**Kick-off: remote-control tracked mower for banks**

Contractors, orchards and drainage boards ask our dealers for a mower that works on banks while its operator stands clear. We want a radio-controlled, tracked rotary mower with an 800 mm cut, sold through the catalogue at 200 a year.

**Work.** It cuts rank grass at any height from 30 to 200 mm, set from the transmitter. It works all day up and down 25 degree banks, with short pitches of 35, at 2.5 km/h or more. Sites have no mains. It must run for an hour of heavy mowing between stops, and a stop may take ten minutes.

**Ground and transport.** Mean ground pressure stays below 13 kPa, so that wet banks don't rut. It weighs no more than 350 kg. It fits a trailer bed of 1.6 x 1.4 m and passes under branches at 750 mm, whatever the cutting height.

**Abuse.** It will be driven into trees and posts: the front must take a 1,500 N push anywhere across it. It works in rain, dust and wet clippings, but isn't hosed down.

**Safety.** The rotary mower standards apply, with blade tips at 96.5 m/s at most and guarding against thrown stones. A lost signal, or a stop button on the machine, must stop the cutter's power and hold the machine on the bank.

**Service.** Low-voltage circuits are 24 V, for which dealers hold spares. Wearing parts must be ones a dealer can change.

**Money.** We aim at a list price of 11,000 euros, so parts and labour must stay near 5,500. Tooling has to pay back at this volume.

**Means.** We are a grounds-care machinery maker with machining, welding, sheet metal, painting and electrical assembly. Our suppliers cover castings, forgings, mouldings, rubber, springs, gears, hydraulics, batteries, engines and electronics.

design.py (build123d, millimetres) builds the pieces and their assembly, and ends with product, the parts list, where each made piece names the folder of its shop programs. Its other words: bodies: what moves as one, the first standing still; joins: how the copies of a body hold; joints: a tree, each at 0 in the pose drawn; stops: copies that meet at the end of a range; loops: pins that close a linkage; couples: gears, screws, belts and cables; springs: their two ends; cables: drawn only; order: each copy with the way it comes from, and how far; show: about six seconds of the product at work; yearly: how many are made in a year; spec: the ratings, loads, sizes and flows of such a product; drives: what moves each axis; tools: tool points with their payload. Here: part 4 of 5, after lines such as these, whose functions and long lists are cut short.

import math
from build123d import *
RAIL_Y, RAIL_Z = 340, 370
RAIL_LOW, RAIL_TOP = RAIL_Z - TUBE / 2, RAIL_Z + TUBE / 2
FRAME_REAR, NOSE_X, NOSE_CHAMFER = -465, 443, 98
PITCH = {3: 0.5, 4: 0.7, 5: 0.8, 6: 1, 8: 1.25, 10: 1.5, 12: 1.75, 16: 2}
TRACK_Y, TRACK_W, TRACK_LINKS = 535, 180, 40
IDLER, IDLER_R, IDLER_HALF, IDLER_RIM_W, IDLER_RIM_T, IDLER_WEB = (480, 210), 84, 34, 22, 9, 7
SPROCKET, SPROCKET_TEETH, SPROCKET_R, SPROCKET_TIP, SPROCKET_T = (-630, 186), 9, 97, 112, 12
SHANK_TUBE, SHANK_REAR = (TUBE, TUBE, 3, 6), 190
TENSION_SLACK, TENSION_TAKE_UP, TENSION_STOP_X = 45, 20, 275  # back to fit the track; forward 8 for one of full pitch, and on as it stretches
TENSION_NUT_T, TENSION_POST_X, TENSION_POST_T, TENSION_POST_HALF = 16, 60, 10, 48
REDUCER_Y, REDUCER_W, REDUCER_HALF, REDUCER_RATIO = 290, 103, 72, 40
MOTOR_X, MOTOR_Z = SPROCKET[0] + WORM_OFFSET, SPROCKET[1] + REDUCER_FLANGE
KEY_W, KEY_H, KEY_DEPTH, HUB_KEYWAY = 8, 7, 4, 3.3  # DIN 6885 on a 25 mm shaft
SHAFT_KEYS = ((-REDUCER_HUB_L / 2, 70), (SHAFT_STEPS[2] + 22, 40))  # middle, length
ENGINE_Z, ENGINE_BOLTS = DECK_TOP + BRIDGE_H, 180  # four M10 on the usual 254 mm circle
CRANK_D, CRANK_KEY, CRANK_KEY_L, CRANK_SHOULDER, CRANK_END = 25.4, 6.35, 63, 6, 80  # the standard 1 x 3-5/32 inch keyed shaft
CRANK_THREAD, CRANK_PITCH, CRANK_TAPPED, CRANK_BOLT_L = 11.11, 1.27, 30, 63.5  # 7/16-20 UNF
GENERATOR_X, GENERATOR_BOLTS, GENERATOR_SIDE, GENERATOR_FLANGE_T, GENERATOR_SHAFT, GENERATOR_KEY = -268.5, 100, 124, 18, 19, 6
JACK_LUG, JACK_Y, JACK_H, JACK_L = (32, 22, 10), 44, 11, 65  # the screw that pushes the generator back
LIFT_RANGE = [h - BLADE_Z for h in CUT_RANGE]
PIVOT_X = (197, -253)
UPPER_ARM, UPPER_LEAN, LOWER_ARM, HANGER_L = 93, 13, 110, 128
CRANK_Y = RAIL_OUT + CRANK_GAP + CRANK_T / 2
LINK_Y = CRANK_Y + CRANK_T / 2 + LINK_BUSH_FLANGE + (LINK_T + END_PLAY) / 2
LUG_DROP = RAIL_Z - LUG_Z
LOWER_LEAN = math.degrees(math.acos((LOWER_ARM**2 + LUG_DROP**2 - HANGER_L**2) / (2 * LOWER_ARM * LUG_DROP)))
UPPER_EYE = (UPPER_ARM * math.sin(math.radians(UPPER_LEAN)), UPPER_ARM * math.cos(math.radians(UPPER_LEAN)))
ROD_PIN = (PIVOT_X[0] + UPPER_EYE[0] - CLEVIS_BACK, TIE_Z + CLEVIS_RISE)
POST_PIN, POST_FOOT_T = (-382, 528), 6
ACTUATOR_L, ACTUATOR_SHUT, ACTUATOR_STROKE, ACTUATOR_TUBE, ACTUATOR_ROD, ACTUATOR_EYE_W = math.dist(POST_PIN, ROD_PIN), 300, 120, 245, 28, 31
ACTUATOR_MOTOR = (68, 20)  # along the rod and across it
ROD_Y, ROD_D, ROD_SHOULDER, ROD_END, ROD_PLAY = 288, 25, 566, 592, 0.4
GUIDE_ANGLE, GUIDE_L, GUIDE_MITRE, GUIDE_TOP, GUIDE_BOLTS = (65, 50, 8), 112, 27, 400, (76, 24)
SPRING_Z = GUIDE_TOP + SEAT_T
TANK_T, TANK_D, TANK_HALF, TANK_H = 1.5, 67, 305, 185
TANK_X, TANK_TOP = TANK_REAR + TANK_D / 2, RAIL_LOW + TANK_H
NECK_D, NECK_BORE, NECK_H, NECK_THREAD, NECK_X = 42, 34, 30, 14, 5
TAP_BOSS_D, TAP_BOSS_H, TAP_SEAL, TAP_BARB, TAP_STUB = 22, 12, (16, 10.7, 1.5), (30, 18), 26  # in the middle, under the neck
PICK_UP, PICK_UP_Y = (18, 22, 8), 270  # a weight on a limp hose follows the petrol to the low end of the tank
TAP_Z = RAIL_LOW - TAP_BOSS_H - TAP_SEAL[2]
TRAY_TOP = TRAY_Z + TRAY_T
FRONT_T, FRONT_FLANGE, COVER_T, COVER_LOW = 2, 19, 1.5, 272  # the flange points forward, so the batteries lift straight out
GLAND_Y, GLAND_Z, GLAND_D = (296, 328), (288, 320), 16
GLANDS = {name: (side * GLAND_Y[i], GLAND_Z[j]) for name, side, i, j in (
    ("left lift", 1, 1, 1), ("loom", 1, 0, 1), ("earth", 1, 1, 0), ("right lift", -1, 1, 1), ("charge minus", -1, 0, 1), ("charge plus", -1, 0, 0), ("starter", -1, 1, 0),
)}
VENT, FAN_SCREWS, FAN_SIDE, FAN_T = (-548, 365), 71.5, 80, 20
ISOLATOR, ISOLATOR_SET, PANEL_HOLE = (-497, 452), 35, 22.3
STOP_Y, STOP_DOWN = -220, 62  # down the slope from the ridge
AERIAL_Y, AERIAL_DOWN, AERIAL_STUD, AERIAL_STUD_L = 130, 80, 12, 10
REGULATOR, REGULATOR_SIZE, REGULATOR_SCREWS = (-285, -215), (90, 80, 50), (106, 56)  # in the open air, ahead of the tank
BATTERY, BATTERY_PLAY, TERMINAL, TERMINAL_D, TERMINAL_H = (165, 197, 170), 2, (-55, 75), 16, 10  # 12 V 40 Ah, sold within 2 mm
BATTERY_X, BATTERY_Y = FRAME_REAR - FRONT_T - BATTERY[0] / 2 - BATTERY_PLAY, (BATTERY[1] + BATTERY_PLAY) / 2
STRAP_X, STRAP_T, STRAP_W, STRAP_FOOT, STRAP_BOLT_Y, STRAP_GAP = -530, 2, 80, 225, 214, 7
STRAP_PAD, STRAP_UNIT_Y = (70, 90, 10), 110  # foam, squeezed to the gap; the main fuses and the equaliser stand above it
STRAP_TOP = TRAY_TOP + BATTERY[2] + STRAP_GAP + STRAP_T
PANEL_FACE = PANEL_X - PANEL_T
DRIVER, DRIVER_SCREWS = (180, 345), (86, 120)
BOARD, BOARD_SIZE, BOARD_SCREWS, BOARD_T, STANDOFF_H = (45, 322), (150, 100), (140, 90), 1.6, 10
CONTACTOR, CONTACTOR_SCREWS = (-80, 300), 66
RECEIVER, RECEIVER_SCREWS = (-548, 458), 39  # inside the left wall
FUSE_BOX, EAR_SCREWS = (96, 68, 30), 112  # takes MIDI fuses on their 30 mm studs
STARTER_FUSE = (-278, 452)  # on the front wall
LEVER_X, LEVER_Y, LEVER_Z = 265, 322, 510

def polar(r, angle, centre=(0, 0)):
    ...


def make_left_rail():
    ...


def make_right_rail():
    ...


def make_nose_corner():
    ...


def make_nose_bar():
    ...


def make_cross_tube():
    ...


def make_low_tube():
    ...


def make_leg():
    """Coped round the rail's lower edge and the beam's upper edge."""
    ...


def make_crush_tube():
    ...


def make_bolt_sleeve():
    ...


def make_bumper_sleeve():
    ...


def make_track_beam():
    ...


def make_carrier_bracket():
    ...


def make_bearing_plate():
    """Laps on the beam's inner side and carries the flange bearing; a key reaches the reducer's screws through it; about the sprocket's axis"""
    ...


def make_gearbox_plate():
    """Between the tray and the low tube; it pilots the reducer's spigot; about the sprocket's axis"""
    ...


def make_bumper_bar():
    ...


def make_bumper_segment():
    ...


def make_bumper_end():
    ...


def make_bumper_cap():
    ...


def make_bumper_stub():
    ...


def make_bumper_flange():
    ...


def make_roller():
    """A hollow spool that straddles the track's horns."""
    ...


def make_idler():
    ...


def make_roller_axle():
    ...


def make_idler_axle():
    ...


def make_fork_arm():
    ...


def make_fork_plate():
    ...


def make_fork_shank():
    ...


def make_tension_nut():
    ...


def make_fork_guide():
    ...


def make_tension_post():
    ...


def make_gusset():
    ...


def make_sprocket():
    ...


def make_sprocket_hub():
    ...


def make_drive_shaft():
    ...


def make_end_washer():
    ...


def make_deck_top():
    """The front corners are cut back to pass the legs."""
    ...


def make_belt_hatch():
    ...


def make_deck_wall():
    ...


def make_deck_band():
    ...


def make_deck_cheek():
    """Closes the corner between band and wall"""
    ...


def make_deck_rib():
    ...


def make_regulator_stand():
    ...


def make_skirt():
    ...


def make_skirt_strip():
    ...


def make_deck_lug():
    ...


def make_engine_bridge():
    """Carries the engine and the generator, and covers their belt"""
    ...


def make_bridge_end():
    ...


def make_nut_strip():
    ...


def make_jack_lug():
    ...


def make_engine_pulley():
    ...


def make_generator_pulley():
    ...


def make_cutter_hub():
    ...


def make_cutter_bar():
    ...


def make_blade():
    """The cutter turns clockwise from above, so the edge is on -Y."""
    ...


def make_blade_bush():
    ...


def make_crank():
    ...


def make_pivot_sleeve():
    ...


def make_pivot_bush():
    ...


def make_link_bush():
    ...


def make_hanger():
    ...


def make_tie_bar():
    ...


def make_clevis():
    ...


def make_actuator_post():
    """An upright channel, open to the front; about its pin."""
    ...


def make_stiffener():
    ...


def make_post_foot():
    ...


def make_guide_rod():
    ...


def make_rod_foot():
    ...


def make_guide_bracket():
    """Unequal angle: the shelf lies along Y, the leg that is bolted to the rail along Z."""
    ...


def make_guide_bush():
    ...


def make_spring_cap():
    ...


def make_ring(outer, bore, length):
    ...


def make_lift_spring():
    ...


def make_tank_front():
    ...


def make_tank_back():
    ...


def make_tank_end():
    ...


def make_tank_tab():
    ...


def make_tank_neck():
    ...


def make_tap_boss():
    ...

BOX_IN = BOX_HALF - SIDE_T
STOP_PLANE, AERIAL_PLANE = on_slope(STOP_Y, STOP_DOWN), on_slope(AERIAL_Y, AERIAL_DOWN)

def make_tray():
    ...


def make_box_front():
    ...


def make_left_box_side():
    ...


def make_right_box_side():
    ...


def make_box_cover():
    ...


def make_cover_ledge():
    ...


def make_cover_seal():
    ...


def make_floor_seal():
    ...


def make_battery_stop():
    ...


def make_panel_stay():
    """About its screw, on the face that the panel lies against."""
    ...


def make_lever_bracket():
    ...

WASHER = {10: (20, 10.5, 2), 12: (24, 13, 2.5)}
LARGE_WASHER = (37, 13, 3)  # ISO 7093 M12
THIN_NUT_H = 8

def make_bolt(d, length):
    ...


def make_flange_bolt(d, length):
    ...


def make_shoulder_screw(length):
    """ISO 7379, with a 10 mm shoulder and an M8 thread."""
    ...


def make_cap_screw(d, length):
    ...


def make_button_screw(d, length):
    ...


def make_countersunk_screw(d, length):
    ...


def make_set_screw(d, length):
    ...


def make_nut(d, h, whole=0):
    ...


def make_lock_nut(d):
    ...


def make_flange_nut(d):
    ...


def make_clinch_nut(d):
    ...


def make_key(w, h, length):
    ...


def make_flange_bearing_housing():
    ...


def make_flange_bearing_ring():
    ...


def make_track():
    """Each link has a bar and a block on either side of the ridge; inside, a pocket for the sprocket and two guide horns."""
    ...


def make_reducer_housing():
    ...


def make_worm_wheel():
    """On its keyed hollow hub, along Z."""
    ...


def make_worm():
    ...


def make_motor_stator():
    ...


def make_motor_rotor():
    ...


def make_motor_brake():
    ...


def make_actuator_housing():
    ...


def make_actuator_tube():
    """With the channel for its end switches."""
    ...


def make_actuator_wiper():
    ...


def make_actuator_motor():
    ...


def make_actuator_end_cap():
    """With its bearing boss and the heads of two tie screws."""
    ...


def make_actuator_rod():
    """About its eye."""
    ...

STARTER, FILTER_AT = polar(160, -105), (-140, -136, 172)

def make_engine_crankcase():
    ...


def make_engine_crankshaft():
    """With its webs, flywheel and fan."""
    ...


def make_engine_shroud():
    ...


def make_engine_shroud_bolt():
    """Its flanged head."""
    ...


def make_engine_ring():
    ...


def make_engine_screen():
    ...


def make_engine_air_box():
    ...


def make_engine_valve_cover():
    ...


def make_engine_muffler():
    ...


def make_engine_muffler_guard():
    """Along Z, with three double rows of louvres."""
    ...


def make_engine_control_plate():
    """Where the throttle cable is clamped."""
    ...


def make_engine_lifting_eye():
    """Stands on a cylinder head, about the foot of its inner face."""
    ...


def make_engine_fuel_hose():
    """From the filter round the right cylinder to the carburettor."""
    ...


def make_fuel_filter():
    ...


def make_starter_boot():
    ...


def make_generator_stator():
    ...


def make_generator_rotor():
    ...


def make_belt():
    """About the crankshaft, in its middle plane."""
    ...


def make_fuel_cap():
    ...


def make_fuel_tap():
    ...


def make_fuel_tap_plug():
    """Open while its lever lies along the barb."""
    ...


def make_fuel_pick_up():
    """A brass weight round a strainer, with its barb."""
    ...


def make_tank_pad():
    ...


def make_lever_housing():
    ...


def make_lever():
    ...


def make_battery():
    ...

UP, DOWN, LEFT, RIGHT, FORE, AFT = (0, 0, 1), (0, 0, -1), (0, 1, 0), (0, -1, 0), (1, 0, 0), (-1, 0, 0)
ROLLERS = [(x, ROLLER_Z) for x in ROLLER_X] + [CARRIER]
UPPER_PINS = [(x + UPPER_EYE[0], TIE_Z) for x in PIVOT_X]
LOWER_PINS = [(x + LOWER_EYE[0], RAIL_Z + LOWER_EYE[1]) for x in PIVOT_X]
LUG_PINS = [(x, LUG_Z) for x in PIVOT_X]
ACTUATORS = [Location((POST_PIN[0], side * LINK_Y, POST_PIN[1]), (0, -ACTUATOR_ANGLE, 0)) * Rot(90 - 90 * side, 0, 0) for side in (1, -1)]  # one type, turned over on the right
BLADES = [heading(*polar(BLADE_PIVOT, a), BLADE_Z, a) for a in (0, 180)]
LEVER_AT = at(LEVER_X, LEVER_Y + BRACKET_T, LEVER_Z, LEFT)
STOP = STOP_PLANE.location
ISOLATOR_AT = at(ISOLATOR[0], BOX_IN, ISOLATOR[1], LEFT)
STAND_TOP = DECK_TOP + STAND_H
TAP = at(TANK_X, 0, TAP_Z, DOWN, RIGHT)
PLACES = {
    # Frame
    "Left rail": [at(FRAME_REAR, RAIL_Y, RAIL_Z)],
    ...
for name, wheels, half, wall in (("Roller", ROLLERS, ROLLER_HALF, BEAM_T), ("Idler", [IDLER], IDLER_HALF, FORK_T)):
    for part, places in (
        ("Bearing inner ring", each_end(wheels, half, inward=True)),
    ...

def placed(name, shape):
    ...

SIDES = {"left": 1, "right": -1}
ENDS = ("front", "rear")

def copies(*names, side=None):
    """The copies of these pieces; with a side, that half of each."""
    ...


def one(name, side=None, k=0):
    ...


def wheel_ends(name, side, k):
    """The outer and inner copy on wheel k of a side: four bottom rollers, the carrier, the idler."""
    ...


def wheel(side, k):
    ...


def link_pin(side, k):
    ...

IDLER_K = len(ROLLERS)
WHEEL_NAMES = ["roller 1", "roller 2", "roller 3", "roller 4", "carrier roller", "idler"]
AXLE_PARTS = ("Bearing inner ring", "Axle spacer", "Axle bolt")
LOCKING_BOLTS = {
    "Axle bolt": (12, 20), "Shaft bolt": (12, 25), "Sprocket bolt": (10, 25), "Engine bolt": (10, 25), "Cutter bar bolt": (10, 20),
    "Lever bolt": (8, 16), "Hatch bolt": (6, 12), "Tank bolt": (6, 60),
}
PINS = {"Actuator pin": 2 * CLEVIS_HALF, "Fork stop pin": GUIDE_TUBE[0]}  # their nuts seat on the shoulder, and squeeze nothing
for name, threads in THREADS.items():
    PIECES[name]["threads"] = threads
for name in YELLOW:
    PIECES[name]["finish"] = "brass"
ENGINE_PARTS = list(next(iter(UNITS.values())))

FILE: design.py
ACTUATOR_PARTS = ("Actuator housing", "Actuator tube", "Actuator wiper", "Actuator motor", "Actuator end cap")


def crank_turn(lift):
    """How far the cranks stand from their place as drawn when the deck is lifted so far."""
    drop = LUG_DROP - lift
    return math.degrees(math.acos((LOWER_ARM**2 + drop**2 - HANGER_L**2) / (2 * LOWER_ARM * drop))) - LOWER_LEAN


def knee(lift):
    """The angle between a crank's lower arm and its hanger."""
    return math.degrees(math.acos((LOWER_ARM**2 + HANGER_L**2 - (LUG_DROP - lift) ** 2) / (2 * LOWER_ARM * HANGER_L)))


def actuator_travel(lift):
    """How far the rod stands from its place as drawn."""
    x, z = polar(UPPER_ARM, 90 - UPPER_LEAN - crank_turn(lift))
    return math.trunc(10 * (math.dist(POST_PIN, (ROD_PIN[0] + x - UPPER_EYE[0], ROD_PIN[1] + z - UPPER_EYE[1])) - ACTUATOR_L)) / 10


def joint(name, kind, on, point, axis, moves=None, **more):
    return {"name": name, "type": kind, "on": on, "moves": moves or name, "at": list(point), "axis": list(axis), **more}


ROD_RANGE = [actuator_travel(lift) for lift in LIFT_RANGE]  # the actuators' end switches are set here; the linkage has no other stop
CRANK_RANGE = [math.trunc(10 * crank_turn(lift)) / 10 for lift in LIFT_RANGE]
HANGER_RANGE = [math.trunc(10 * (knee(lift) - knee(0))) / 10 for lift in reversed(LIFT_RANGE)]
LOCK_NUT_RUN = SHANK_REAR - TENSION_NUT_T - TENSION_POST_X - TENSION_POST_T - 3 * THIN_NUT_H
SCREW_TURN = 360 / PITCH[16]  # degrees a millimetre
BODIES = {
    "frame": copies("Left rail"),
    "deck": copies(
        "Deck top", "Deck wall", "Deck band", "Skirt", "Skirt strip", "Skirt bolt", "Skirt nut", "Deck lug", "Engine bridge", "Bridge end", "Bridge bolt", "Bridge nut", "Engine bolt",
        "Deck cheek", "Deck rib", "Regulator stand", "Regulator", "Regulator screw", "Regulator nut", "Nut strip", "Jack lug", "Jack nut", "Jack screw",
        "Belt hatch", "Hatch nut", "Hatch bolt", "Generator stator", "Generator bolt", "Belt", "Rod foot", "Guide rod", "Rod foot bolt", "Rod foot nut", "Spring cap", "Spring nut", *[n for n in ENGINE_PARTS if n != "Engine crankshaft"],
    ) + [c for side in SIDES for k in (2, 5) for c in link_pin(side, k)],
    "cutter": copies("Engine crankshaft", "Crank key", "Engine pulley", "Cutter hub", "Cutter bar", "Cutter bar bolt", "Crank bolt", "Blade bush", "Blade bolt", "Blade nut") + [one("End washer", k=-1)],
    "generator": copies("Generator rotor", "Generator pulley", "Pulley set screw"),
    "blade 1": ["Blade-1"], "blade 2": ["Blade-2"], "throttle": ["Lever-1"], "isolator": ["Isolator key-1"], "stop button": ["Stop head-1"], "fuel tap": ["Fuel tap plug-1"],
}
JOINTS = [
    joint("deck", "slide", "frame", (0, ROD_Y, GUIDE_TOP), UP, range=LIFT_RANGE),
    joint("cutter", "hinge", "deck", (0, 0, ENGINE_Z), DOWN),
    joint("generator", "hinge", "deck", (GENERATOR_X, 0, ENGINE_Z), DOWN),
    *[joint(f"blade {k + 1}", "hinge", "cutter", p.position, UP) for k, p in enumerate(BLADES)],
    joint("throttle", "hinge", "frame", LEVER_AT.position, LEFT, range=[-35, 35], holds_by=["Lever housing-1", "Lever-1"]),
    joint("isolator", "hinge", "frame", ISOLATOR_AT.position, LEFT, range=[0, 90], holds_by=["Isolator body-1", "Isolator key-1"]),
    joint("stop button", "slide", "frame", STOP.position, -STOP_PLANE.z_dir, range=[0, 5], holds_by=["Stop body-1", "Stop head-1"]),
    joint("fuel tap", "hinge", "frame", TAP.position, UP, range=[0, 90], holds_by=["Fuel tap-1", "Fuel tap plug-1"]),
]
COUPLES = [{"follows": "generator", "drive": "cutter", "between": ["Generator pulley-1", "Engine pulley-1"], "belt": "Belt-1"}]
DRIVES = [{"joint": "cutter", "by": ["Engine crankcase-1", "Engine crankshaft-1"], "rated": 48, "peak": 54, "speed": 13200}]  # governed to 2200 rpm: 92 m/s at the tips
LOOPS, STOPS, SPRINGS = [], [], []
for side, s in SIDES.items():
    here = lambda *names: copies(*names, side=side)
    across = lambda x, z, y=TRACK_Y: (x, s * y, z)
    BODIES[f"{side} sprocket"] = here("Sprocket", "Sprocket hub", "Sprocket bolt", "Drive shaft", "Reducer key", "Hub key", "Worm wheel", "Flange bearing ring", "Grub screw", "End washer", "Shaft bolt")
    BODIES[f"{side} motor"] = here("Motor rotor", "Worm")
    BODIES[f"{side} fork"] = here("Fork arm", "Fork plate", "Fork shank", "Tension nut", "Idler axle") + [c for name in AXLE_PARTS for c in wheel_ends(name, side, IDLER_K)]
    BODIES[f"{side} tension screw"] = here("Tension screw", "Thrust nut")
    BODIES[f"{side} lock nut"] = here("Tension lock nut")
    unlocked = {f"{side} lock nut": LOCK_NUT_RUN * SCREW_TURN}
    BODIES[f"{side} tie bar"] = here("Tie bar", "Clevis") + [one(name, side, 1) for name in ("Stiffener", "Actuator pin", "Actuator nut")]
    BODIES[f"{side} actuator"] = here(*ACTUATOR_PARTS)
    BODIES[f"{side} lift"] = here("Actuator rod")
    JOINTS += [
        joint(f"{side} sprocket", "hinge", "frame", across(*SPROCKET), LEFT),
        joint(f"{side} motor", "hinge", "frame", across(MOTOR_X, MOTOR_Z, REDUCER_Y), UP),
        joint(f"{side} tension screw", "hinge", "frame", across(TENSION_POST_X, IDLER[1]), FORE, range=[-TENSION_TAKE_UP * SCREW_TURN, TENSION_SLACK * SCREW_TURN], after=unlocked),
        joint(f"{side} lock nut", "screw", f"{side} tension screw", across(SHANK_REAR - TENSION_NUT_T, IDLER[1]), AFT, pitch=PITCH[16], range=[0, LOCK_NUT_RUN * SCREW_TURN]),
        joint(f"{side} fork", "slide", "frame", across(TENSION_STOP_X, IDLER[1]), FORE, range=[-TENSION_SLACK, TENSION_TAKE_UP], after=unlocked),
        joint(f"{side} actuator", "hinge", "frame", across(*POST_PIN, LINK_Y), LEFT),
        joint(f"{side} lift", "slide", f"{side} actuator", across(*ROD_PIN, LINK_Y), Plane(ACTUATORS[0]).x_dir, range=ROD_RANGE),
    ]
    for k, (name, (x, z)) in enumerate(zip(WHEEL_NAMES, ROLLERS + [IDLER])):
        BODIES[f"{side} {name}"] = [wheel(side, k)[0]] + wheel_ends("Bearing outer ring", side, k)
        JOINTS.append(joint(f"{side} {name}", "hinge", f"{side} fork" if k == IDLER_K else "frame", across(x, z), LEFT))
        COUPLES.append({"follows": f"{side} {name}", "drive": f"{side} sprocket", "between": [wheel(side, k)[0], one("Sprocket", side)], "belt": one("Track", side)})
    for k, end in enumerate(ENDS):
        BODIES[f"{side} {end} crank"] = [one("Crank", side, k), one("Pivot bush", side, k), *link_pin(side, 3 * k), *link_pin(side, 3 * k + 1)]
        BODIES[f"{side} {end} hanger"] = [one("Hanger", side, k)]
        JOINTS.append(joint(f"{side} {end} crank", "hinge", "frame", across(PIVOT_X[k], RAIL_Z, CRANK_Y), LEFT, range=CRANK_RANGE))
        JOINTS.append(joint(f"{side} {end} hanger", "hinge", f"{side} {end} crank", across(*LOWER_PINS[k], LINK_Y), LEFT, range=HANGER_RANGE))
        LOOPS.append({"between": [f"{side} {end} hanger", "deck"], "at": across(*LUG_PINS[k], LINK_Y), "axis": LEFT})
    JOINTS.append(joint(f"{side} tie bar", "hinge", f"{side} front crank", across(*UPPER_PINS[0], LINK_Y), LEFT, range=[-turn for turn in reversed(CRANK_RANGE)]))
    LOOPS.append({"between": [f"{side} tie bar", f"{side} rear crank"], "at": across(*UPPER_PINS[1], LINK_Y), "axis": LEFT})
    LOOPS.append({"between": [f"{side} lift", f"{side} tie bar"], "at": across(*ROD_PIN, LINK_Y), "axis": LEFT})
    COUPLES.append({"follows": f"{side} motor", "drive": f"{side} sprocket", "ratio": REDUCER_RATIO, "between": here("Worm", "Worm wheel"), "unit": True})
    COUPLES.append({"follows": f"{side} fork", "drive": f"{side} tension screw", "ratio": -1 / SCREW_TURN, "between": here("Tension nut", "Tension screw")})
    STOPS += [{"joint": f"{side} fork", "at": end, "between": here("Fork shank", "Fork stop pin")} for end in (-TENSION_SLACK, TENSION_TAKE_UP)]
    STOPS += [{"joint": f"{side} lock nut", "at": end, "between": [one("Tension lock nut", side), other]} for end, other in ((0, one("Tension nut", side)), (LOCK_NUT_RUN * SCREW_TURN, one("Thrust nut", side, 1)))]
    SPRINGS.append({"copy": one("Lift spring", side), "from": ["frame", across(0, SPRING_Z, ROD_Y)], "to": ["deck", across(0, ROD_SHOULDER, ROD_Y)]})
    DRIVES.append({"joint": f"{side} sprocket", "by": here("Motor stator", "Motor rotor"), "rated": 92, "peak": 183, "speed": 450, "brake": True})
    DRIVES.append({"joint": f"{side} lift", "by": here("Actuator housing", "Actuator rod"), "rated": 2500, "peak": 3000, "speed": 10, "brake": True})

# MIG fillet and butt welds; the tank is TIG welded.
WELDS = [("Cross tube-1", "Left rail-1"), ("Cross tube-1", "Right rail-1"), ("Box front-1", "Tray-1"), ("Battery stop-1", "Tray-1"), ("Box front-1", "Cross tube-1"), ("Deck wall-1", "Deck top-1"), ("Deck band-1", "Deck top-1")]
WELDS += [("Tank front-1", "Tank back-1"), ("Tank neck-1", "Tank front-1"), ("Tap boss-1", "Tank back-1")] + [(c, "Engine bridge-1") for c in copies("Bridge end")] + [(c, "Deck top-1") for c in copies("Deck lug")]
WELDS += [(c, "Deck top-1") for c in copies("Deck cheek", "Deck rib", "Regulator stand")] + [(c, other) for c in copies("Deck cheek") for other in ("Deck band-1", "Deck wall-1")] + [("Jack lug-1", "Engine bridge-1")]
WELDS += [*zip(copies("Bolt sleeve"), 4 * ["Left rail-1"] + 4 * ["Right rail-1"] + 2 * ["Left rail-1"] + 2 * ["Cross tube-1"]), *[(c, "Nose bar-1") for c in copies("Bumper sleeve")]]
CLINCHED = {  # each sheet, and the nuts and standoffs pressed into it
    "Box front-1": copies("Clinch nut")[:4] + copies("Panel nut")[:2], "Tray-1": copies("Clinch nut")[4:8], "Deck top-1": copies("Hatch nut"),
    "Electrics panel-1": copies("Clinch nut")[8:] + copies("Panel nut")[8:] + copies("Standoff"), "Battery strap-1": copies("Panel nut")[4:8],
    **{stay: [nut] for stay, nut in zip(copies("Panel stay"), copies("Panel nut")[2:])}, **{tab: [nut] for tab, nut in zip(copies("Tank tab"), copies("Tank nut"))},
}
JOINS = [[nut, sheet, "press"] for sheet, nuts in CLINCHED.items() for nut in nuts] + [[pad, "Box front-1", "glue"] for pad in copies("Tank pad")]
JOINS += [[pad, "Battery strap-1", "glue"] for pad in copies("Strap pad")] + [[seal, "Tray-1", "glue"] for seal in copies("Floor seal")] + [[seal, ledge, "glue"] for seal, ledge in zip(copies("Cover seal"), copies("Cover ledge"))]
JOINS += [[vent, "Box cover-1", "snap"] for vent in copies("Air filter")] + [["Fuel pick-up-1", "Tank back-1", "rests"]]
for side in SIDES:
    it = lambda name, k=0: one(name, side, k)
    rail, beam, box_side = f"{side.title()} rail-1", it("Track beam"), f"{side.title()} box side-1"
    WELDS += [(c, rail) for c in copies("Nose corner", "Leg", "Crush tube", "Post foot", side=side)] + [(c, beam) for c in copies("Leg", "Carrier bracket", "Fork guide", "Tension post", "Gusset", "Bearing plate", side=side)]
    WELDS += [(it("Gusset", k), it(name)) for k, name in enumerate(2 * ["Tension post"] + 2 * ["Fork guide"])] + [(it("Panel stay"), "Box front-1")]
    WELDS += [(it("Stiffener"), it("Actuator post")), (it("Stiffener"), it("Post foot")), (it("Stiffener", 1), it("Tie bar")), (it("Stiffener", 1), it("Clevis"))]
    WELDS += [(it("Nose corner"), "Nose bar-1"), (it("Bearing plate"), "Low tube-1"), (it("Gearbox plate"), "Low tube-1"), (it("Gearbox plate"), "Tray-1"), (it("Leg", 1), "Tray-1"), (it("Actuator post"), it("Post foot"))]
    WELDS += [(it("Cover ledge"), box_side), (box_side, "Tray-1"), (box_side, "Box front-1"), (it("Tank end"), "Tank front-1"), (it("Tank end"), "Tank back-1"), (it("Tank tab"), "Tank back-1"), (it("Guide rod"), it("Rod foot"))]
    chain = [it("Bumper flange"), it("Bumper stub"), "Bumper bar-1", it("Bumper segment"), it("Bumper segment", 1), it("Bumper end"), it("Bumper cap")]
    WELDS += list(zip(chain, chain[1:])) + [(c, it("Fork plate")) for c in copies("Fork arm", "Fork shank", side=side)] + [(it("Tension nut"), it("Fork shank"))]
    JOINS += [[it("Guide bush"), it("Guide bracket"), how] for how in ("press", "snap")] + [[it("Pivot bush", k), it("Crank", k), "press"] for k in (0, 1)]
    for k in range(len(WHEEL_NAMES)):
        JOINS += [[c, seat, "press"] for ring, seat in zip(("Bearing outer ring", "Axle spacer"), wheel(side, k)) for c in wheel_ends(ring, side, k)]
JOINS += [[a, b, "weld"] for a, b in WELDS]


# ---- Order of assembly


def put(names, way=UP, travel=80):
    return [{"put": names if isinstance(names, list) else [names], "from": list(way), "travel": travel}]


def steered(names, *moves):
    return [{"put": names, "path": [list(move) for move in moves]}]


def first(*names):
    return [{"put": list(names)}]


def facing(copy):
    name, _, number = copy.rpartition("-")
    return Plane(PLACES[name][int(number) - 1]).z_dir


def fit(names, travel=40, way=1):
    """Each copy along its own axis; those that come the same way share a step."""
    steps = {}
    for copy in names:
        steps.setdefault(tuple(round(v, 4) + 0 for v in facing(copy) * way), []).append(copy)
    return [step for axis, batch in steps.items() for step in put(batch, axis, travel)]


def bolted(*names, travel=40, side=None):
    return [step for name in names for step in fit(copies(name, side=side), travel)]


def group(name, steps, way=UP, travel=100):
    return [{"group": name, "steps": steps}, *put(f"@{name}", way, travel)]


def clinched(sheet, way, travel):
    return group(sheet.lower(), first(sheet) + fit(CLINCHED[sheet], 15), way, travel)


def wheel_steps(side, k):
    body, axle = wheel(side, k)
    inner, outer = (wheel_ends(ring, side, k) for ring in ("Bearing inner ring", "Bearing outer ring"))
    out, back = (0, SIDES[side], 0), (0, -SIDES[side], 0)
    return first(axle) + put([inner[0], outer[0]], out, 30) + put(body, back, 140) + put([inner[1], outer[1]], back, 30) + fit(wheel_ends("Axle spacer", side, k), 15)


def axle_bolts(side, wheels):
    return fit([c for k in wheels for c in wheel_ends("Axle bolt", side, k)], 30)


def link_steps(side):
    """Bushes, then the links on them, then washers and bolts."""
    out = (0, SIDES[side], 0)
    return bolted("Link bush", travel=50, side=side) + put(copies("Hanger", side=side), out, 50) + group(f"{side} tie bar", first(one("Tie bar", side)) + put(one("Stiffener", side, 1)) + put(one("Clevis", side)), out, 60) + bolted("Link washer", "Link bolt", travel=40, side=side)


ORDER = first("Left rail-1") + put("Cross tube-1") + put("Right rail-1", RIGHT) + put(copies("Nose corner")) + put("Nose bar-1") + bolted("Crush tube", "Bolt sleeve", "Bumper sleeve", travel=60)
for side, s in SIDES.items():
    ORDER += put(copies("Leg", side=side), (0, s, -1)) + put(copies("Track beam", side=side), (0, s, -1), 150)
ORDER += put(copies("Carrier bracket", "Fork guide", "Tension post", "Post foot")) + put(copies("Actuator post", "Gusset")) + put([one("Stiffener", side) for side in SIDES], FORE, 30) + put(copies("Bearing plate"), AFT, 100) + put("Low tube-1", DOWN, 100)
ORDER += put(copies("Gearbox plate"), AFT) + clinched("Tray-1", UP, 80) + clinched("Box front-1", UP, 250) + put(copies("Battery stop", "Left box side", "Right box side"), UP, 250)
ORDER += [step for stay in copies("Panel stay") for step in clinched(stay, UP, 130)] + fit(copies("Tank pad"), 20)
ORDER += put(copies("Cover ledge"), UP, 250) + put(copies("Cover seal"), UP, 250) + bolted("Receiver", "Receiver screw", "Receiver nut", travel=20)
ORDER += bolted("Gland", "Gland nut", travel=12) + bolted("Fan", "Fan screw") + bolted("Fan nut", travel=100)
ORDER += put(copies("Lever bracket")) + bolted("Bracket bolt", travel=70) + bolted("Bracket nut", travel=120) + put(copies("Lever housing", "Lever"), LEFT, 60) + bolted("Lever bolt", travel=20)
for side, s in SIDES.items():
    here, out, back = lambda *names: copies(*names, side=side), (0, s, 0), (0, -s, 0)
    fork = first(*here("Fork plate")) + put(here("Fork shank"), AFT) + put(here("Tension nut"), AFT) + put(here("Fork arm"), FORE)
    ORDER += group(f"{side} fork", fork, FORE, 200) + group(f"{side} idler", wheel_steps(side, IDLER_K), FORE, 150) + axle_bolts(side, [IDLER_K])
    ORDER += put(one("Thrust nut", side), UP, 50) + put([one("Thrust nut", side, 1), one("Tension lock nut", side)], UP, 50)
    ORDER += bolted("Tension screw", travel=155, side=side) + bolted("Fork stop pin", side=side, travel=80) + steered(here("Fork stop nut"), (0, -17 * s, 0), (0, 0, 80))
    for k, name in enumerate(WHEEL_NAMES[:IDLER_K]):
        ORDER += group(f"{side} {name}", wheel_steps(side, k), UP if k == IDLER_K - 1 else DOWN, 120)
    ORDER += axle_bolts(side, range(IDLER_K))
    ORDER += steered(here("Reducer housing", "Worm wheel", "Worm"), (0, -5 * s, 0), (0, 0, -200)) + bolted("Reducer bolt", travel=25, side=side) + put(here("Floor seal"), UP, 250)
    ORDER += put(here("Motor stator", "Motor rotor", "Motor brake"), UP, 280) + bolted("Motor screw", side=side)
    ORDER += group(f"{side} drive shaft", first(*here("Drive shaft")) + put(here("Reducer key"), UP, 15), out, 320)
    ORDER += put(here("Flange bearing housing", "Flange bearing ring"), out, 100) + bolted("Flange bearing bolt", "Flange bearing nut", "Grub screw", side=side) + put(here("Hub key"), UP, 15)
    ORDER += put(here("Sprocket hub"), out, 50) + put(here("Sprocket"), out, 40) + bolted("Sprocket bolt", side=side)
    ORDER += put(one("End washer", side), out, 15) + put(one("End washer", side, 1), back, 15) + bolted("Shaft bolt", side=side)
    ORDER += group(f"{side} guide", first(*here("Guide bracket")) + put(here("Guide bush"), UP, 40), back) + bolted("Guide bolt", travel=75, side=side) + bolted("Guide nut", travel=20, side=side)
POWER_UNIT = first("Engine bridge-1") + put(copies("Bridge end"), DOWN, 50) + put("Jack lug-1") + bolted("Jack nut", "Jack screw", travel=70)
POWER_UNIT += put(copies(*ENGINE_PARTS), UP, 130) + bolted("Engine bolt") + put("Crank key-1", FORE, 15) + put("Engine pulley-1", DOWN, 130)
POWER_UNIT += put(copies("Generator stator", "Generator rotor"), UP, 330) + put(copies("Nut strip"), DOWN, 50) + bolted("Generator bolt") + put("Generator pulley-1", DOWN, 50) + steered(["Pulley set screw-1"], (50, 0, 0), (0, 0, -60))
POWER_UNIT += [{"put": ["Belt-1"], "in_place": "wound"}]  # an endless belt, laid on with the generator slid forward
DECK = first("Deck top-1") + bolted("Hatch nut") + put(copies("Deck wall", "Deck band"), DOWN) + put(copies("Deck cheek", "Deck rib"), DOWN, 100) + put(copies("Deck lug", "Regulator stand"))
DECK += bolted("Regulator", "Regulator screw", "Regulator nut", travel=20)
for side in SIDES:
    DECK += group(f"{side} guide rod", first(one("Rod foot", side)) + put(one("Guide rod", side)))
DECK += bolted("Rod foot bolt", "Rod foot nut") + put("Skirt-1", FORE) + put("Skirt strip-1", FORE) + bolted("Skirt bolt", "Skirt nut", travel=22)
CUTTER = first("Cutter hub-1") + put("Cutter bar-1", DOWN, 40) + bolted("Cutter bar bolt") + put(copies("Blade"), DOWN, 30) + put(copies("Blade bush"), DOWN, 30) + bolted("Blade bolt", "Blade nut")
DECK += group("power unit", POWER_UNIT, UP, 150) + bolted("Bridge bolt") + bolted("Bridge nut", travel=15) + put("Belt hatch-1", DOWN, 100) + bolted("Hatch bolt")
DECK += group("cutter", CUTTER, DOWN, 110) + put(one("End washer", k=-1), DOWN, 20) + bolted("Crank bolt", travel=50)
ORDER += group("deck", DECK, DOWN, 620) + put(copies("Lift spring"), UP, 200) + bolted("Spring cap", "Spring nut") + bolted("Pivot sleeve", travel=15)
for side, s in SIDES.items():
    for k, end in enumerate(ENDS):
        ORDER += group(f"{side} {end} crank", first(one("Crank", side, k)) + put(one("Pivot bush", side, k), (0, s, 0), 20), (0, s, 0), 30)
    ORDER += bolted("Pivot washer", "Pivot bolt", side=side, travel=95) + bolted("Pivot nut washer", "Pivot nut", side=side, travel=30) + link_steps(side)
    ORDER += put(copies(*ACTUATOR_PARTS, "Actuator rod", side=side), UP, 100) + bolted("Actuator pin", travel=60, side=side) + bolted("Actuator nut", travel=15, side=side)
TANK = first("Tank back-1") + put("Tap boss-1", DOWN) + put("Tank front-1", FORE) + put("Tank neck-1") + put("Tank end-1", LEFT) + put("Tank end-2", RIGHT) + [step for tab in copies("Tank tab") for step in clinched(tab, AFT, 40)]
TANK += put("Tap seal-1", DOWN) + put(copies("Fuel tap", "Fuel tap plug"), DOWN) + steered(["Fuel pick-up-1"], (0, 0, 30), (NECK_X, -PICK_UP_Y - 7.6, 0), (0, 0, 220)) + bolted("Fuel cap")
ORDER += [{"group": "tank", "steps": TANK}] + steered(["@tank"], (26, 0, 0), (0, 0, 260)) + bolted("Tank bolt", travel=65)
ORDER += put("Isolator body-1", RIGHT, 140) + bolted("Isolator nut") + put("Fuse holder-2", UP, 70) + fit(copies("Panel screw")[:2], 15)
ORDER += [put("Isolator key-1", LEFT, 40)[0] | {"turn": {"at": list(ISOLATOR_AT.position), "axis": list(LEFT), "angle": 90}}]
PANEL = first("Electrics panel-1") + fit(CLINCHED["Electrics panel-1"][:-4]) + fit(copies("Standoff"), way=-1) + bolted("Motor driver", "Contactor", "Control board", "Board screw") + fit(copies("Panel screw")[8:])
ORDER += group("electrics", PANEL, UP, 250) + bolted("Panel foot screw", travel=20) + fit(copies("Panel screw")[2:4], 15)
STRAP = first("Battery strap-1") + fit(CLINCHED["Battery strap-1"], 15) + bolted("Strap pad") + put(["Fuse holder-1", "Equaliser-1"]) + fit(copies("Panel screw")[4:8])
ORDER += put(copies("Battery"), UP, 250) + group("strap", STRAP, UP, 250) + bolted("Strap bolt", "Strap nut", travel=20)
STOP_WAY = tuple(STOP_PLANE.z_dir)
COVER = first("Box cover-1") + bolted("Stop guard") + put(copies("Stop body", "Stop head"), STOP_WAY, 70) + bolted("Stop nut") + fit(["Stop contacts-1"], 40, -1) + bolted("Aerial", "Aerial nut", "Air filter")
ORDER += group("cover", COVER, UP, 260) + bolted("Cover screw", travel=15)
BUMPER = first("Bumper bar-1") + put(copies("Bumper stub"), AFT) + put(copies("Bumper flange"), AFT)
BUMPER += [step for k in (0, 1) for step in put([one("Bumper segment", side, k) for side in SIDES])] + put(copies("Bumper end")) + put(copies("Bumper cap"), AFT)
ORDER += group("bumper", BUMPER, FORE) + bolted("Bumper bolt", travel=75) + bolted("Bumper nut", travel=15)
ORDER += [{"put": [track], "in_place": "wound"} for track in copies("Track")]  # endless tracks, levered on with the idlers drawn back


# ---- Cables and hoses

RED, DARK, GREY = "red rubber", "black rubber", "#55555a rubber"


def cable(d, finish, *way):
    """A smooth run inside these corners. It starts on the frame; at a body's name it swings free across to that body."""
    body, corners = "frame", []
    for item in way:
        if isinstance(item, str):
            body = item
        else:
            corners.append((body, Vector(item)))
    legs = [(body, a, b) for (before, a), (body, b) in zip(corners, corners[1:]) if body == before]
    stops = [legs[0] + (0,), *[leg + (0.5,) for leg in legs[1:-1]], legs[-1] + (1,)]
    return {"d": d, "finish": finish, "through": [[body, [round(v, 1) for v in a + (b - a) * t], [round(v, 3) for v in (b - a).normalized()]] for body, a, b, t in stops]}

def through_gland(name):
    """Down behind the front wall, and straight out through its gland."""
    y, z = GLANDS[name]
    r, mouth = 36 if z == GLAND_Z[0] else 27, FRAME_REAR - 8
    return [(mouth - r, y, z + 2 * r), (mouth - r, y, z), (mouth + r, y, z), (GLAND_OUT, y, z)]


def on_side(side, *corners):
    return [(x, side * y, z) for x, y, z in corners]


POST_X, POST_Z = BATTERY_X + TERMINAL[0], TRAY_TOP + BATTERY[2] + 6  # the battery's terminals
OUTER_POST, INNER_POST = BATTERY_Y + TERMINAL[1], BATTERY_Y - TERMINAL[1]
POST_R = TERMINAL_D / 2
STUD_Y = BOX_IN - 50  # the isolator's
PLUG_X, PLUG_Z = PANEL_FACE - STANDOFF_H - BOARD_T - 4, BOARD[1] + BOARD_SIZE[1] / 2 - 8  # plugs along the board's upper edge
SOCKET_X = PLUG_X - 4  # upright plugs
PLUG_Y = {"receiver": 88, "stop": 72, "left lift": 52, "engine": 29, "right lift": 6, "supply": -13}
SOCKETS = {"left driver": (107, 327), "right driver": (-19, 332), "contactor": (-19, 312)}  # y, z
DRIVER_IN, DRIVER_OUT, DRIVER_PLUS, DRIVER_MINUS = DRIVER[0] - 48, DRIVER[0] + 48, DRIVER[1] + 35, DRIVER[1] + 46
LINK_X, CONTACTOR_TOP = PANEL_FACE - 31, CONTACTOR[1] + 31  # the drivers' links run behind the board
MOTOR_REAR = MOTOR_X - 44
FUSE_REAR, FUSE_OUT, FUSE_Z = STRAP_X - FUSE_BOX[1] / 2, -STRAP_UNIT_Y - FUSE_BOX[0] / 2, STRAP_TOP + 15  # faces of the main fuse holder
STARTER_X, STARTER_IN, STARTER_LOW = FRAME_REAR - FRONT_T - 15, STARTER_FUSE[0] + FUSE_BOX[0] / 2, STARTER_FUSE[1] - FUSE_BOX[1] / 2  # and of the starter's
REGULATOR_FRONT, REGULATOR_IN, REGULATOR_Z = REGULATOR[0] + REGULATOR_SIZE[0] / 2, REGULATOR[1] + REGULATOR_SIZE[1] / 2, STAND_TOP + 12
GLAND_OUT = FRAME_REAR + 85  # cables leave their glands straight, as far as this
COAX = [AERIAL_PLANE.origin - AERIAL_PLANE.z_dir * depth for depth in (AERIAL_STUD_L, AERIAL_STUD_L + 11)]


def over_panel(plug):
    y = PLUG_Y[plug]
    return [(PLUG_X, y, PLUG_Z), (PLUG_X, y, 420), (-628, y, 446)]


def from_socket(name):
    return [(SOCKET_X, *SOCKETS[name]), (SOCKET_X - 17, *SOCKETS[name])]


# Rails:
#   24 V main: two 12 V 40 Ah batteries in series, 100 A steady and 200 A peak, in 25 mm2. Plus goes through a 150 A fuse and the contactor, minus through the isolator.
#   28 V charge: generator and regulator, 75 A, in 16 mm2. Plus goes through a 100 A fuse to the battery, minus to the battery's own post: the isolator and the main fuse
#     cut the generator off with the battery, and the battery always loads it.
#   24 V control: through a 15 A fuse at the battery, 9 A. The stop button's loop feeds a relay that only the processor's heartbeat holds in, and that relay feeds every coil
#     and the drivers' enable lines. Key off, button pressed, signal lost or processor hung: the contactor opens, the brakes close and the engine stops, until the transmitter arms it anew.
#   12 V engine: the left battery, through a 150 A fuse to the starter and a 10 A fuse to the board, back through the block and the isolator. The engine's own charging coil stays unplugged.
#   Equaliser: across both batteries, 5 A, through a 10 A fuse in each holder; it puts back what the engine takes from the left one.
#   5 V logic: the board's converter, 0.1 A, for the processor, the receiver and the actuators' sensors.
# Loads:
#   each track motor, its Hall sensors and its brake: its 50 A (100 A peak) driver, by three 10 mm2 phase leads, a sensor cable and a brake cable; the board sends speed, direction and enable.
#   each fan: the fan output of the driver on its side.
#   each lift actuator (4 A) and its Hall sensor: two reversing relays and a counter on the board, by a five-core cable; the one that leads by 1 mm waits, and both stop if one stalls.
#   starter solenoid, fuel solenoid, choke solenoid and ignition: four relays on the board, by the five-core engine loom; without power the ignition is earthed and the fuel is shut.
#   stop button: two NC contacts in series, by a two-core cable; contactor: its coil and a precharge lead from the board, by a three-core cable.
#   receiver: the aerial on the cover, by a coaxial lead.
CABLES = [
    # Main circuit
    cable(10, DARK, (POST_X + POST_R, INNER_POST, POST_Z), (-585, INNER_POST, 443), (-565, 36, 453), (-500, 36, 453), (-500, -36, 453), (-565, -36, 453), (-585, -INNER_POST, 443), (POST_X + POST_R, -INNER_POST, POST_Z)),
    cable(10, RED, (POST_X, POST_R - OUTER_POST, POST_Z), (POST_X, -75, POST_Z), (FUSE_REAR, -75, FUSE_Z - 6)),
    cable(10, RED, (FUSE_REAR, -120, FUSE_Z), (-615, -116, FUSE_Z), (-656, -100, 424), (-656, CONTACTOR[0] - 14, CONTACTOR_TOP)),
    *[cable(8, RED, (LINK_X, CONTACTOR[0] + 12 + 5 * s, CONTACTOR_TOP), (LINK_X, CONTACTOR[0] + 12 + 5 * s, DRIVER_PLUS), (LINK_X, s * DRIVER_IN, DRIVER_PLUS)) for s in (1, -1)],
    cable(10, DARK, (POST_X + 5, OUTER_POST + 6, POST_Z), (-560, 228, 448), (ISOLATOR[0] - 5, 262, 466), (ISOLATOR[0], STUD_Y, ISOLATOR[1] + 10)),
    cable(10, DARK, (ISOLATOR[0], STUD_Y, ISOLATOR[1] - 10), (ISOLATOR[0], 250, 436), (-545, 218, 418), (-600, 218, 428), (-670, 212, 422), (-672, 100, 412), (-672, -30, 410), (-666, -80, DRIVER_MINUS), (-666, -DRIVER_IN, DRIVER_MINUS)),
    cable(8, DARK, (LINK_X, DRIVER_IN, DRIVER_MINUS), (LINK_X, -DRIVER_IN, DRIVER_MINUS)),
    # Charging
    *[cable(8, DARK, "deck", (GENERATOR_X + 12 * k, -58, REGULATOR_Z), (GENERATOR_X + 12 * k, REGULATOR_IN, REGULATOR_Z)) for k in (-1, 0, 1)],
    cable(8, RED, (-520, FUSE_OUT, FUSE_Z), (-512, -280, FUSE_Z), (-509, -284, 400), *through_gland("charge plus"), (-335, -288, 292), (-325, -280, 440), "deck", (-180, -240, 440), (-175, -228, REGULATOR_Z), (REGULATOR_FRONT, -228, REGULATOR_Z)),
    cable(8, DARK, (POST_X, OUTER_POST - POST_R, POST_Z), (POST_X + 4, 110, 445), (-580, 60, 470), (-530, 0, 482), (-512, -200, 482), (-508, -296, 478), *through_gland("charge minus"), (-315, -296, 321), (-315, -264, 390), (-315, -260, 430), "deck", (-165, -255, 440), (-165, -242, REGULATOR_Z), (REGULATOR_FRONT, -242, REGULATOR_Z)),
    cable(4, RED, (FUSE_REAR, -66, FUSE_Z + 8), (-582, -66, FUSE_Z + 8), (-582, 80, FUSE_Z + 6), (FUSE_REAR, 80, FUSE_Z + 4)),
    cable(4, RED, (STARTER_X, STARTER_IN, 474), (STARTER_X, -30, 472), (STARTER_X, 25, 470), (-505, 40, 462), (-505, STRAP_UNIT_Y - 45, 462)),
    cable(4, DARK, (POST_X + POST_R, OUTER_POST, POST_Z), (-582, OUTER_POST, POST_Z), (-582, 140, 452), (FUSE_REAR, 140, 454)),
    # Control board
    cable(3.5, RED, *over_panel("supply"), (-605, -90, 462), (FUSE_REAR, -95, FUSE_Z + 8)),
    cable(3.5, RED, *over_panel("supply"), (-580, -6, 468), (STARTER_X, -20, 482), (STARTER_X, STARTER_IN, 482)),
    cable(3.5, DARK, (PLUG_X, PLUG_Y["supply"], PLUG_Z), (PLUG_X, PLUG_Y["supply"], 402), (-666, -100, 404), (-668, -140, 412), (-668, -145, DRIVER[1] + 53)),
    cable(3, DARK, *over_panel("receiver"), (-606, 92, 454), (-600, 130, 456), (-606, 230, 456), (-600, 300, 455), (RECEIVER[0] - 6, 320, RECEIVER[1] - 8), (RECEIVER[0] - 6, BOX_IN - 15, RECEIVER[1] - 8)),
    cable(3, DARK, *COAX, (-604, 150, 432), (-590, 172, 452), (-575, 220, 472), (RECEIVER[0], 300, RECEIVER[1] + 12), (RECEIVER[0], BOX_IN - 15, RECEIVER[1] + 12)),
    cable(4, DARK, *from_socket("left driver"), (SOCKET_X - 15, DRIVER_IN, SOCKETS["left driver"][1])),
    cable(4, DARK, *from_socket("right driver"), (SOCKET_X - 20, -50, 350), (SOCKET_X - 20, -100, 350), (SOCKET_X - 14, -DRIVER_IN, 350)),
    cable(4, DARK, *from_socket("contactor"), (SOCKET_X - 15, CONTACTOR[0] + 25, SOCKETS["contactor"][1])),
    cable(4, DARK, *over_panel("stop"), (-622, 10, 453), (-622, -150, 454), (-586, -195, 446), (-590, STOP_Y + 10, 440)),
    # Engine
    cable(8, RED, (POST_X, -INNER_POST - POST_R, POST_Z), (-600, -48, 444), (-560, -46, 464), (STARTER_X, -40, 460), (STARTER_X, -120, STARTER_FUSE[1]), (STARTER_X, STARTER_IN, STARTER_FUSE[1])),
    cable(8, RED, (STARTER_X, STARTER_FUSE[0] - 36, STARTER_LOW), (-500, -GLAND_Y[1] - 4, 385), *through_gland("starter"), (-320, -308, 300), (-300, -296, 440), "deck", (-125, -270, 440), (-100, -222, 330), (-34, -198, 335)),
    cable(8, DARK, (ISOLATOR[0], STUD_Y + 8, ISOLATOR[1] - 14), (-512, GLAND_Y[1] + 6, 400), *through_gland("earth"), (-325, 300, 305), (-290, 240, 430), "deck", (-175, 160, 430), (-135, 125, 320), (-86, 86, 320)),
    cable(6, DARK, *over_panel("engine"), (-575, 30, 478), (-482, 30, 482), (-482, 110, 484), (-482, 200, 450), (-482, 270, 420), *through_gland("loom"), (-325, 250, 330), (-290, 205, 445), "deck", (-180, 130, 440), (-150, 90, 350), (-107, 59, 350)),
    cable(8, GREY, (TANK_X, 0, TAP_Z + TAP_STUB), (TANK_X, 0, 400), (TANK_X, 90, 400), (TANK_X, 170, 356), (TANK_X, PICK_UP_Y - PICK_UP[2], RAIL_LOW + TANK_T + PICK_UP[0] / 2)),
    cable(11, GREY, (TANK_X, -TAP_BARB[0], TAP_Z - TAP_BARB[1]), (TANK_X, -135, TAP_Z - TAP_BARB[1]), (-320, -138, TAP_Z - TAP_BARB[1]), (-352, -140, 450), "deck", (-235, -132, 480), (FILTER_AT[0] - 40, FILTER_AT[1], ENGINE_Z + FILTER_AT[2])),
    cable(5, DARK, (LEVER_X, LEVER_Y + 13, LEVER_Z - 52), (LEVER_X, LEVER_Y + 13, 414), (335, 345, 410), (350, 300, 410), (350, 275, 475), "deck", (312, 140, 500), (295, 105, 362), (283, 54, 359)),
]
for side, s in SIDES.items():
    motor_end = ACTUATORS[s < 0] * Location((ACTUATOR_MOTOR[0], -120, ACTUATOR_MOTOR[1]))
    x, y, z = motor_end.position
    CABLES += [
        *[cable(6.5, DARK, *on_side(s, (-664, DRIVER_OUT, level), (-664, REDUCER_Y, level), (MOTOR_REAR, REDUCER_Y, level))) for level in (318, 332, 346)],
        cable(5, DARK, *on_side(s, (-658, DRIVER_OUT, 375), (-658, REDUCER_Y, 375), (MOTOR_REAR, REDUCER_Y, 375))),
        cable(5, DARK, *on_side(s, (-658, DRIVER_OUT, 393), (-658, REDUCER_Y, 416), (MOTOR_REAR, REDUCER_Y, 420))),
        cable(3, DARK, *on_side(s, (-672, DRIVER_OUT, 364), (-672, BOX_IN - FAN_T / 2, 364), (VENT[0] - FAN_SIDE / 2, BOX_IN - FAN_T / 2, 364))),
        cable(6.5, DARK, *over_panel(f"{side} lift"), *on_side(s, (-580, 60, 476), (-535, 200, 484), (-524, 285, 484), (-522, 308, 450), (-496, 318, 395)), *through_gland(f"{side} lift"), *on_side(s, (-330, 306, 324), (-355, 304, 400), (-362, 262, 440)), f"{side} actuator", (x, y - s * 40, z - 14), (x, y, z)),
    ]


if __name__ == "__main__":
    assembly = Compound(children=[
        *placed("Left rail", make_left_rail()),  # Left rail
        *placed("Right rail", make_right_rail()),  # Right rail
        *placed("Nose corner", make_nose_corner()),  # Nose corner
        *placed("Nose bar", make_nose_bar()),  # Nose bar
        *placed("Cross tube", make_cross_tube()),  # Cross tube
        *placed("Low tube", make_low_tube()),  # Low tube
        *placed("Leg", make_leg()),  # Leg
        *placed("Crush tube", make_crush_tube()),  # Crush tube
        *placed("Bolt sleeve", make_bolt_sleeve()),  # Bolt sleeve
        *placed("Bumper sleeve", make_bumper_sleeve()),  # Bumper sleeve
        *placed("Track beam", make_track_beam()),  # Track beam
        *placed("Carrier bracket", make_carrier_bracket()),  # Carrier bracket
        *placed("Fork guide", make_fork_guide()),  # Fork guide
        *placed("Tension post", make_tension_post()),  # Tension post
        *placed("Gusset", make_gusset()),  # Gusset
        *placed("Bearing plate", make_bearing_plate()),  # Bearing plate
        *placed("Gearbox plate", make_gearbox_plate()),  # Gearbox plate
        *placed("Post foot", make_post_foot()),  # Post foot
        *placed("Actuator post", make_actuator_post()),  # Actuator post
        *placed("Stiffener", make_stiffener()),  # Stiffener
        *placed("Panel stay", make_panel_stay()),  # Panel stay
        *placed("Tray", make_tray()),  # Tray
        *placed("Box front", make_box_front()),  # Box front
        *placed("Battery stop", make_battery_stop()),  # Battery stop
        *placed("Left box side", make_left_box_side()),  # Left box side
        *placed("Right box side", make_right_box_side()),  # Right box side
        *placed("Cover ledge", make_cover_ledge()),  # Cover ledge
        *placed("Cover seal", make_cover_seal()),  # Cover seal
        *placed("Floor seal", make_floor_seal()),  # Floor seal
        *placed("Bumper bar", make_bumper_bar()),  # Bumper bar
        *placed("Bumper segment", make_bumper_segment()),  # Bumper segment
        *placed("Bumper end", make_bumper_end()),  # Bumper end
        *placed("Bumper cap", make_bumper_cap()),  # Bumper cap
        *placed("Bumper stub", make_bumper_stub()),  # Bumper stub
        *placed("Bumper flange", make_bumper_flange()),  # Bumper flange
        *placed("Bumper bolt", make_bolt(10, 70)),  # Bumper bolt
        *placed("Bumper nut", make_lock_nut(10)),  # Bumper nut
        *placed("Track", make_track()),  # Track
        *placed("Roller", make_roller()),  # Roller
        *placed("Roller axle", make_roller_axle()),  # Roller axle
        *placed("Idler", make_idler()),  # Idler
        *placed("Idler axle", make_idler_axle()),  # Idler axle
        *placed("Fork arm", make_fork_arm()),  # Fork arm
        *placed("Fork plate", make_fork_plate()),  # Fork plate
        *placed("Fork shank", make_fork_shank()),  # Fork shank
        *placed("Tension nut", make_tension_nut()),  # Tension nut
        *placed("Tension screw", make_bolt(16, 150)),  # Tension screw
        *placed("Tension lock nut", make_nut(16, THIN_NUT_H)),  # Tension lock nut
        *placed("Thrust nut", make_nut(16, THIN_NUT_H)),  # Thrust nut
        *placed("Fork stop pin", make_shoulder_screw(PINS["Fork stop pin"])),  # Fork stop pin
        *placed("Fork stop nut", make_lock_nut(8)),  # Fork stop nut
        *placed("Reducer housing", make_reducer_housing()),  # Reducer housing
        *placed("Worm wheel", make_worm_wheel()),  # Worm wheel
        *placed("Worm", make_worm()),  # Worm
        *placed("Reducer bolt", make_cap_screw(8, 20)),  # Reducer bolt
        *placed("Motor stator", make_motor_stator()),  # Motor stator
        *placed("Motor rotor", make_motor_rotor()),  # Motor rotor
        *placed("Motor brake", make_motor_brake()),  # Motor brake
        *placed("Motor screw", make_cap_screw(8, 25)),  # Motor screw
        *placed("Drive shaft", make_drive_shaft()),  # Drive shaft
        *placed("Reducer key", make_key(KEY_W, KEY_H, SHAFT_KEYS[0][1])),  # Reducer key
        *placed("Hub key", make_key(KEY_W, KEY_H, SHAFT_KEYS[1][1])),  # Hub key
        *placed("Flange bearing housing", make_flange_bearing_housing()),  # Flange bearing housing
        *placed("Flange bearing ring", make_flange_bearing_ring()),  # Flange bearing ring
        *placed("Grub screw", make_set_screw(6, 5)),  # Grub screw
        *placed("Flange bearing bolt", make_bolt(10, 35)),  # Flange bearing bolt
        *placed("Flange bearing nut", make_lock_nut(10)),  # Flange bearing nut
        *placed("Sprocket hub", make_sprocket_hub()),  # Sprocket hub
        *placed("Sprocket", make_sprocket()),  # Sprocket
        *placed("Sprocket bolt", make_flange_bolt(*LOCKING_BOLTS["Sprocket bolt"])),  # Sprocket bolt
        *placed("End washer", make_end_washer()),  # End washer
        *placed("Shaft bolt", make_flange_bolt(*LOCKING_BOLTS["Shaft bolt"])),  # Shaft bolt
        *placed("Deck top", make_deck_top()),  # Deck top
        *placed("Deck wall", make_deck_wall()),  # Deck wall
        *placed("Deck band", make_deck_band()),  # Deck band
        *placed("Deck cheek", make_deck_cheek()),  # Deck cheek
        *placed("Deck rib", make_deck_rib()),  # Deck rib
        *placed("Regulator stand", make_regulator_stand()),  # Regulator stand
        *placed("Skirt", make_skirt()),  # Skirt
        *placed("Skirt strip", make_skirt_strip()),  # Skirt strip
        *placed("Skirt bolt", make_bolt(6, 20)),  # Skirt bolt
        *placed("Skirt nut", make_lock_nut(6)),  # Skirt nut
        *placed("Deck lug", make_deck_lug()),  # Deck lug
        *placed("Belt hatch", make_belt_hatch()),  # Belt hatch
        *placed("Hatch nut", make_clinch_nut(6)),  # Hatch nut
        *placed("Hatch bolt", make_flange_bolt(*LOCKING_BOLTS["Hatch bolt"])),  # Hatch bolt
        *placed("Engine bridge", make_engine_bridge()),  # Engine bridge
        *placed("Bridge end", make_bridge_end()),  # Bridge end
        *placed("Bridge bolt", make_bolt(10, 20)),  # Bridge bolt
        *placed("Bridge nut", make_lock_nut(10)),  # Bridge nut
        *placed("Engine crankcase", make_engine_crankcase()),  # Engine crankcase
        *placed("Engine crankshaft", make_engine_crankshaft()),  # Engine crankshaft
        *placed("Engine shroud", make_engine_shroud()),  # Engine shroud
        *placed("Engine shroud bolt", make_engine_shroud_bolt()),  # Engine shroud bolt
        *placed("Engine ring", make_engine_ring()),  # Engine ring
        *placed("Engine screen", make_engine_screen()),  # Engine screen
        *placed("Engine air box", make_engine_air_box()),  # Engine air box
        *placed("Engine muffler", make_engine_muffler()),  # Engine muffler
        *placed("Engine control plate", make_engine_control_plate()),  # Engine control plate
        *placed("Engine fuel hose", make_engine_fuel_hose()),  # Engine fuel hose
        *placed("Engine valve cover", make_engine_valve_cover()),  # Engine valve cover
        *placed("Engine lifting eye", make_engine_lifting_eye()),  # Engine lifting eye
        *placed("Engine muffler guard", make_engine_muffler_guard()),  # Engine muffler guard
        *placed("Starter boot", make_starter_boot()),  # Starter boot
        *placed("Fuel filter", make_fuel_filter()),  # Fuel filter
        *placed("Engine bolt", make_flange_bolt(*LOCKING_BOLTS["Engine bolt"])),  # Engine bolt
        *placed("Crank key", make_key(CRANK_KEY, CRANK_KEY, CRANK_KEY_L)),  # Crank key
        *placed("Engine pulley", make_engine_pulley()),  # Engine pulley
        *placed("Generator stator", make_generator_stator()),  # Generator stator
        *placed("Generator rotor", make_generator_rotor()),  # Generator rotor
        *placed("Generator bolt", make_cap_screw(8, 30)),  # Generator bolt
        *placed("Nut strip", make_nut_strip()),  # Nut strip
        *placed("Jack lug", make_jack_lug()),  # Jack lug
        *placed("Jack screw", make_bolt(8, JACK_L)),  # Jack screw
        *placed("Jack nut", make_nut(8, 4)),  # Jack nut
        *placed("Generator pulley", make_generator_pulley()),  # Generator pulley
        *placed("Pulley set screw", make_set_screw(6, 10)),  # Pulley set screw
        *placed("Belt", make_belt()),  # Belt
        *placed("Cutter hub", make_cutter_hub()),  # Cutter hub
        *placed("Cutter bar", make_cutter_bar()),  # Cutter bar
        *placed("Cutter bar bolt", make_flange_bolt(*LOCKING_BOLTS["Cutter bar bolt"])),  # Cutter bar bolt
        *placed("Crank bolt", make_flange_bolt(CRANK_THREAD, CRANK_BOLT_L)),  # Crank bolt
        *placed("Blade", make_blade()),  # Blade
        *placed("Blade bush", make_blade_bush()),  # Blade bush
        *placed("Blade bolt", make_countersunk_screw(12, 35)),  # Blade bolt
        *placed("Blade nut", make_flange_nut(12)),  # Blade nut
        *placed("Rod foot", make_rod_foot()),  # Rod foot
        *placed("Guide rod", make_guide_rod()),  # Guide rod
        *placed("Rod foot bolt", make_bolt(10, 30)),  # Rod foot bolt
        *placed("Rod foot nut", make_lock_nut(10)),  # Rod foot nut
        *placed("Guide bracket", make_guide_bracket()),  # Guide bracket
        *placed("Guide bush", make_guide_bush()),  # Guide bush
        *placed("Guide bolt", make_bolt(8, 70)),  # Guide bolt
        *placed("Guide nut", make_lock_nut(8)),  # Guide nut
        *placed("Lift spring", make_lift_spring()),  # Lift spring
        *placed("Spring cap", make_spring_cap()),  # Spring cap
        *placed("Spring nut", make_lock_nut(16)),  # Spring nut
        *placed("Crank", make_crank()),  # Crank
        *placed("Pivot bush", make_pivot_bush()),  # Pivot bush
        *placed("Pivot sleeve", make_pivot_sleeve()),  # Pivot sleeve
        *placed("Pivot washer", make_ring(*LARGE_WASHER)),  # Pivot washer
        *placed("Pivot bolt", make_bolt(12, 90)),  # Pivot bolt
        *placed("Pivot nut washer", make_ring(*WASHER[12])),  # Pivot nut washer
        *placed("Pivot nut", make_lock_nut(12)),  # Pivot nut
        *placed("Hanger", make_hanger()),  # Hanger
        *placed("Tie bar", make_tie_bar()),  # Tie bar
        *placed("Clevis", make_clevis()),  # Clevis
        *placed("Link bush", make_link_bush()),  # Link bush
        *placed("Link washer", make_ring(*WASHER[10])),  # Link washer
        *placed("Link bolt", make_bolt(10, 20)),  # Link bolt
        *placed("Actuator housing", make_actuator_housing()),  # Actuator housing
        *placed("Actuator tube", make_actuator_tube()),  # Actuator tube
        *placed("Actuator wiper", make_actuator_wiper()),  # Actuator wiper
        *placed("Actuator motor", make_actuator_motor()),  # Actuator motor
        *placed("Actuator end cap", make_actuator_end_cap()),  # Actuator end cap
        *placed("Actuator rod", make_actuator_rod()),  # Actuator rod
        *placed("Actuator pin", make_shoulder_screw(PINS["Actuator pin"])),  # Actuator pin
        *placed("Actuator nut", make_lock_nut(8)),  # Actuator nut
        *placed("Tank front", make_tank_front()),  # Tank front
        *placed("Tank back", make_tank_back()),  # Tank back
        *placed("Tank end", make_tank_end()),  # Tank end
        *placed("Tank tab", make_tank_tab()),  # Tank tab
        *placed("Tank neck", make_tank_neck()),  # Tank neck
        *placed("Tap boss", make_tap_boss()),  # Tap boss
        *placed("Fuel cap", make_fuel_cap()),  # Fuel cap
        *placed("Tap seal", make_ring(*TAP_SEAL)),  # Tap seal
        *placed("Fuel tap", make_fuel_tap()),  # Fuel tap
        *placed("Fuel tap plug", make_fuel_tap_plug()),  # Fuel tap plug
        *placed("Fuel pick-up", make_fuel_pick_up()),  # Fuel pick-up
        *placed("Tank nut", make_clinch_nut(6)),  # Tank nut
        *placed("Tank bolt", make_flange_bolt(*LOCKING_BOLTS["Tank bolt"])),  # Tank bolt
        *placed("Tank pad", make_tank_pad()),  # Tank pad
        *placed("Lever bracket", make_lever_bracket()),  # Lever bracket
        *placed("Bracket bolt", make_bolt(8, 65)),  # Bracket bolt
        *placed("Bracket nut", make_lock_nut(8)),  # Bracket nut
        *placed("Lever housing", make_lever_housing()),  # Lever housing
        *placed("Lever", make_lever()),  # Lever
        *placed("Lever bolt", make_flange_bolt(*LOCKING_BOLTS["Lever bolt"])),  # Lever bolt
        *placed("Box cover", make_box_cover()),  # Box cover
        *placed("Clinch nut", make_clinch_nut(5)),  # Clinch nut
        *placed("Panel nut", make_clinch_nut(4)),  # Panel nut
        *placed("Cover screw", make_button_screw(5, 10)),  # Cover screw
        *placed("Battery", make_battery()),  # Battery
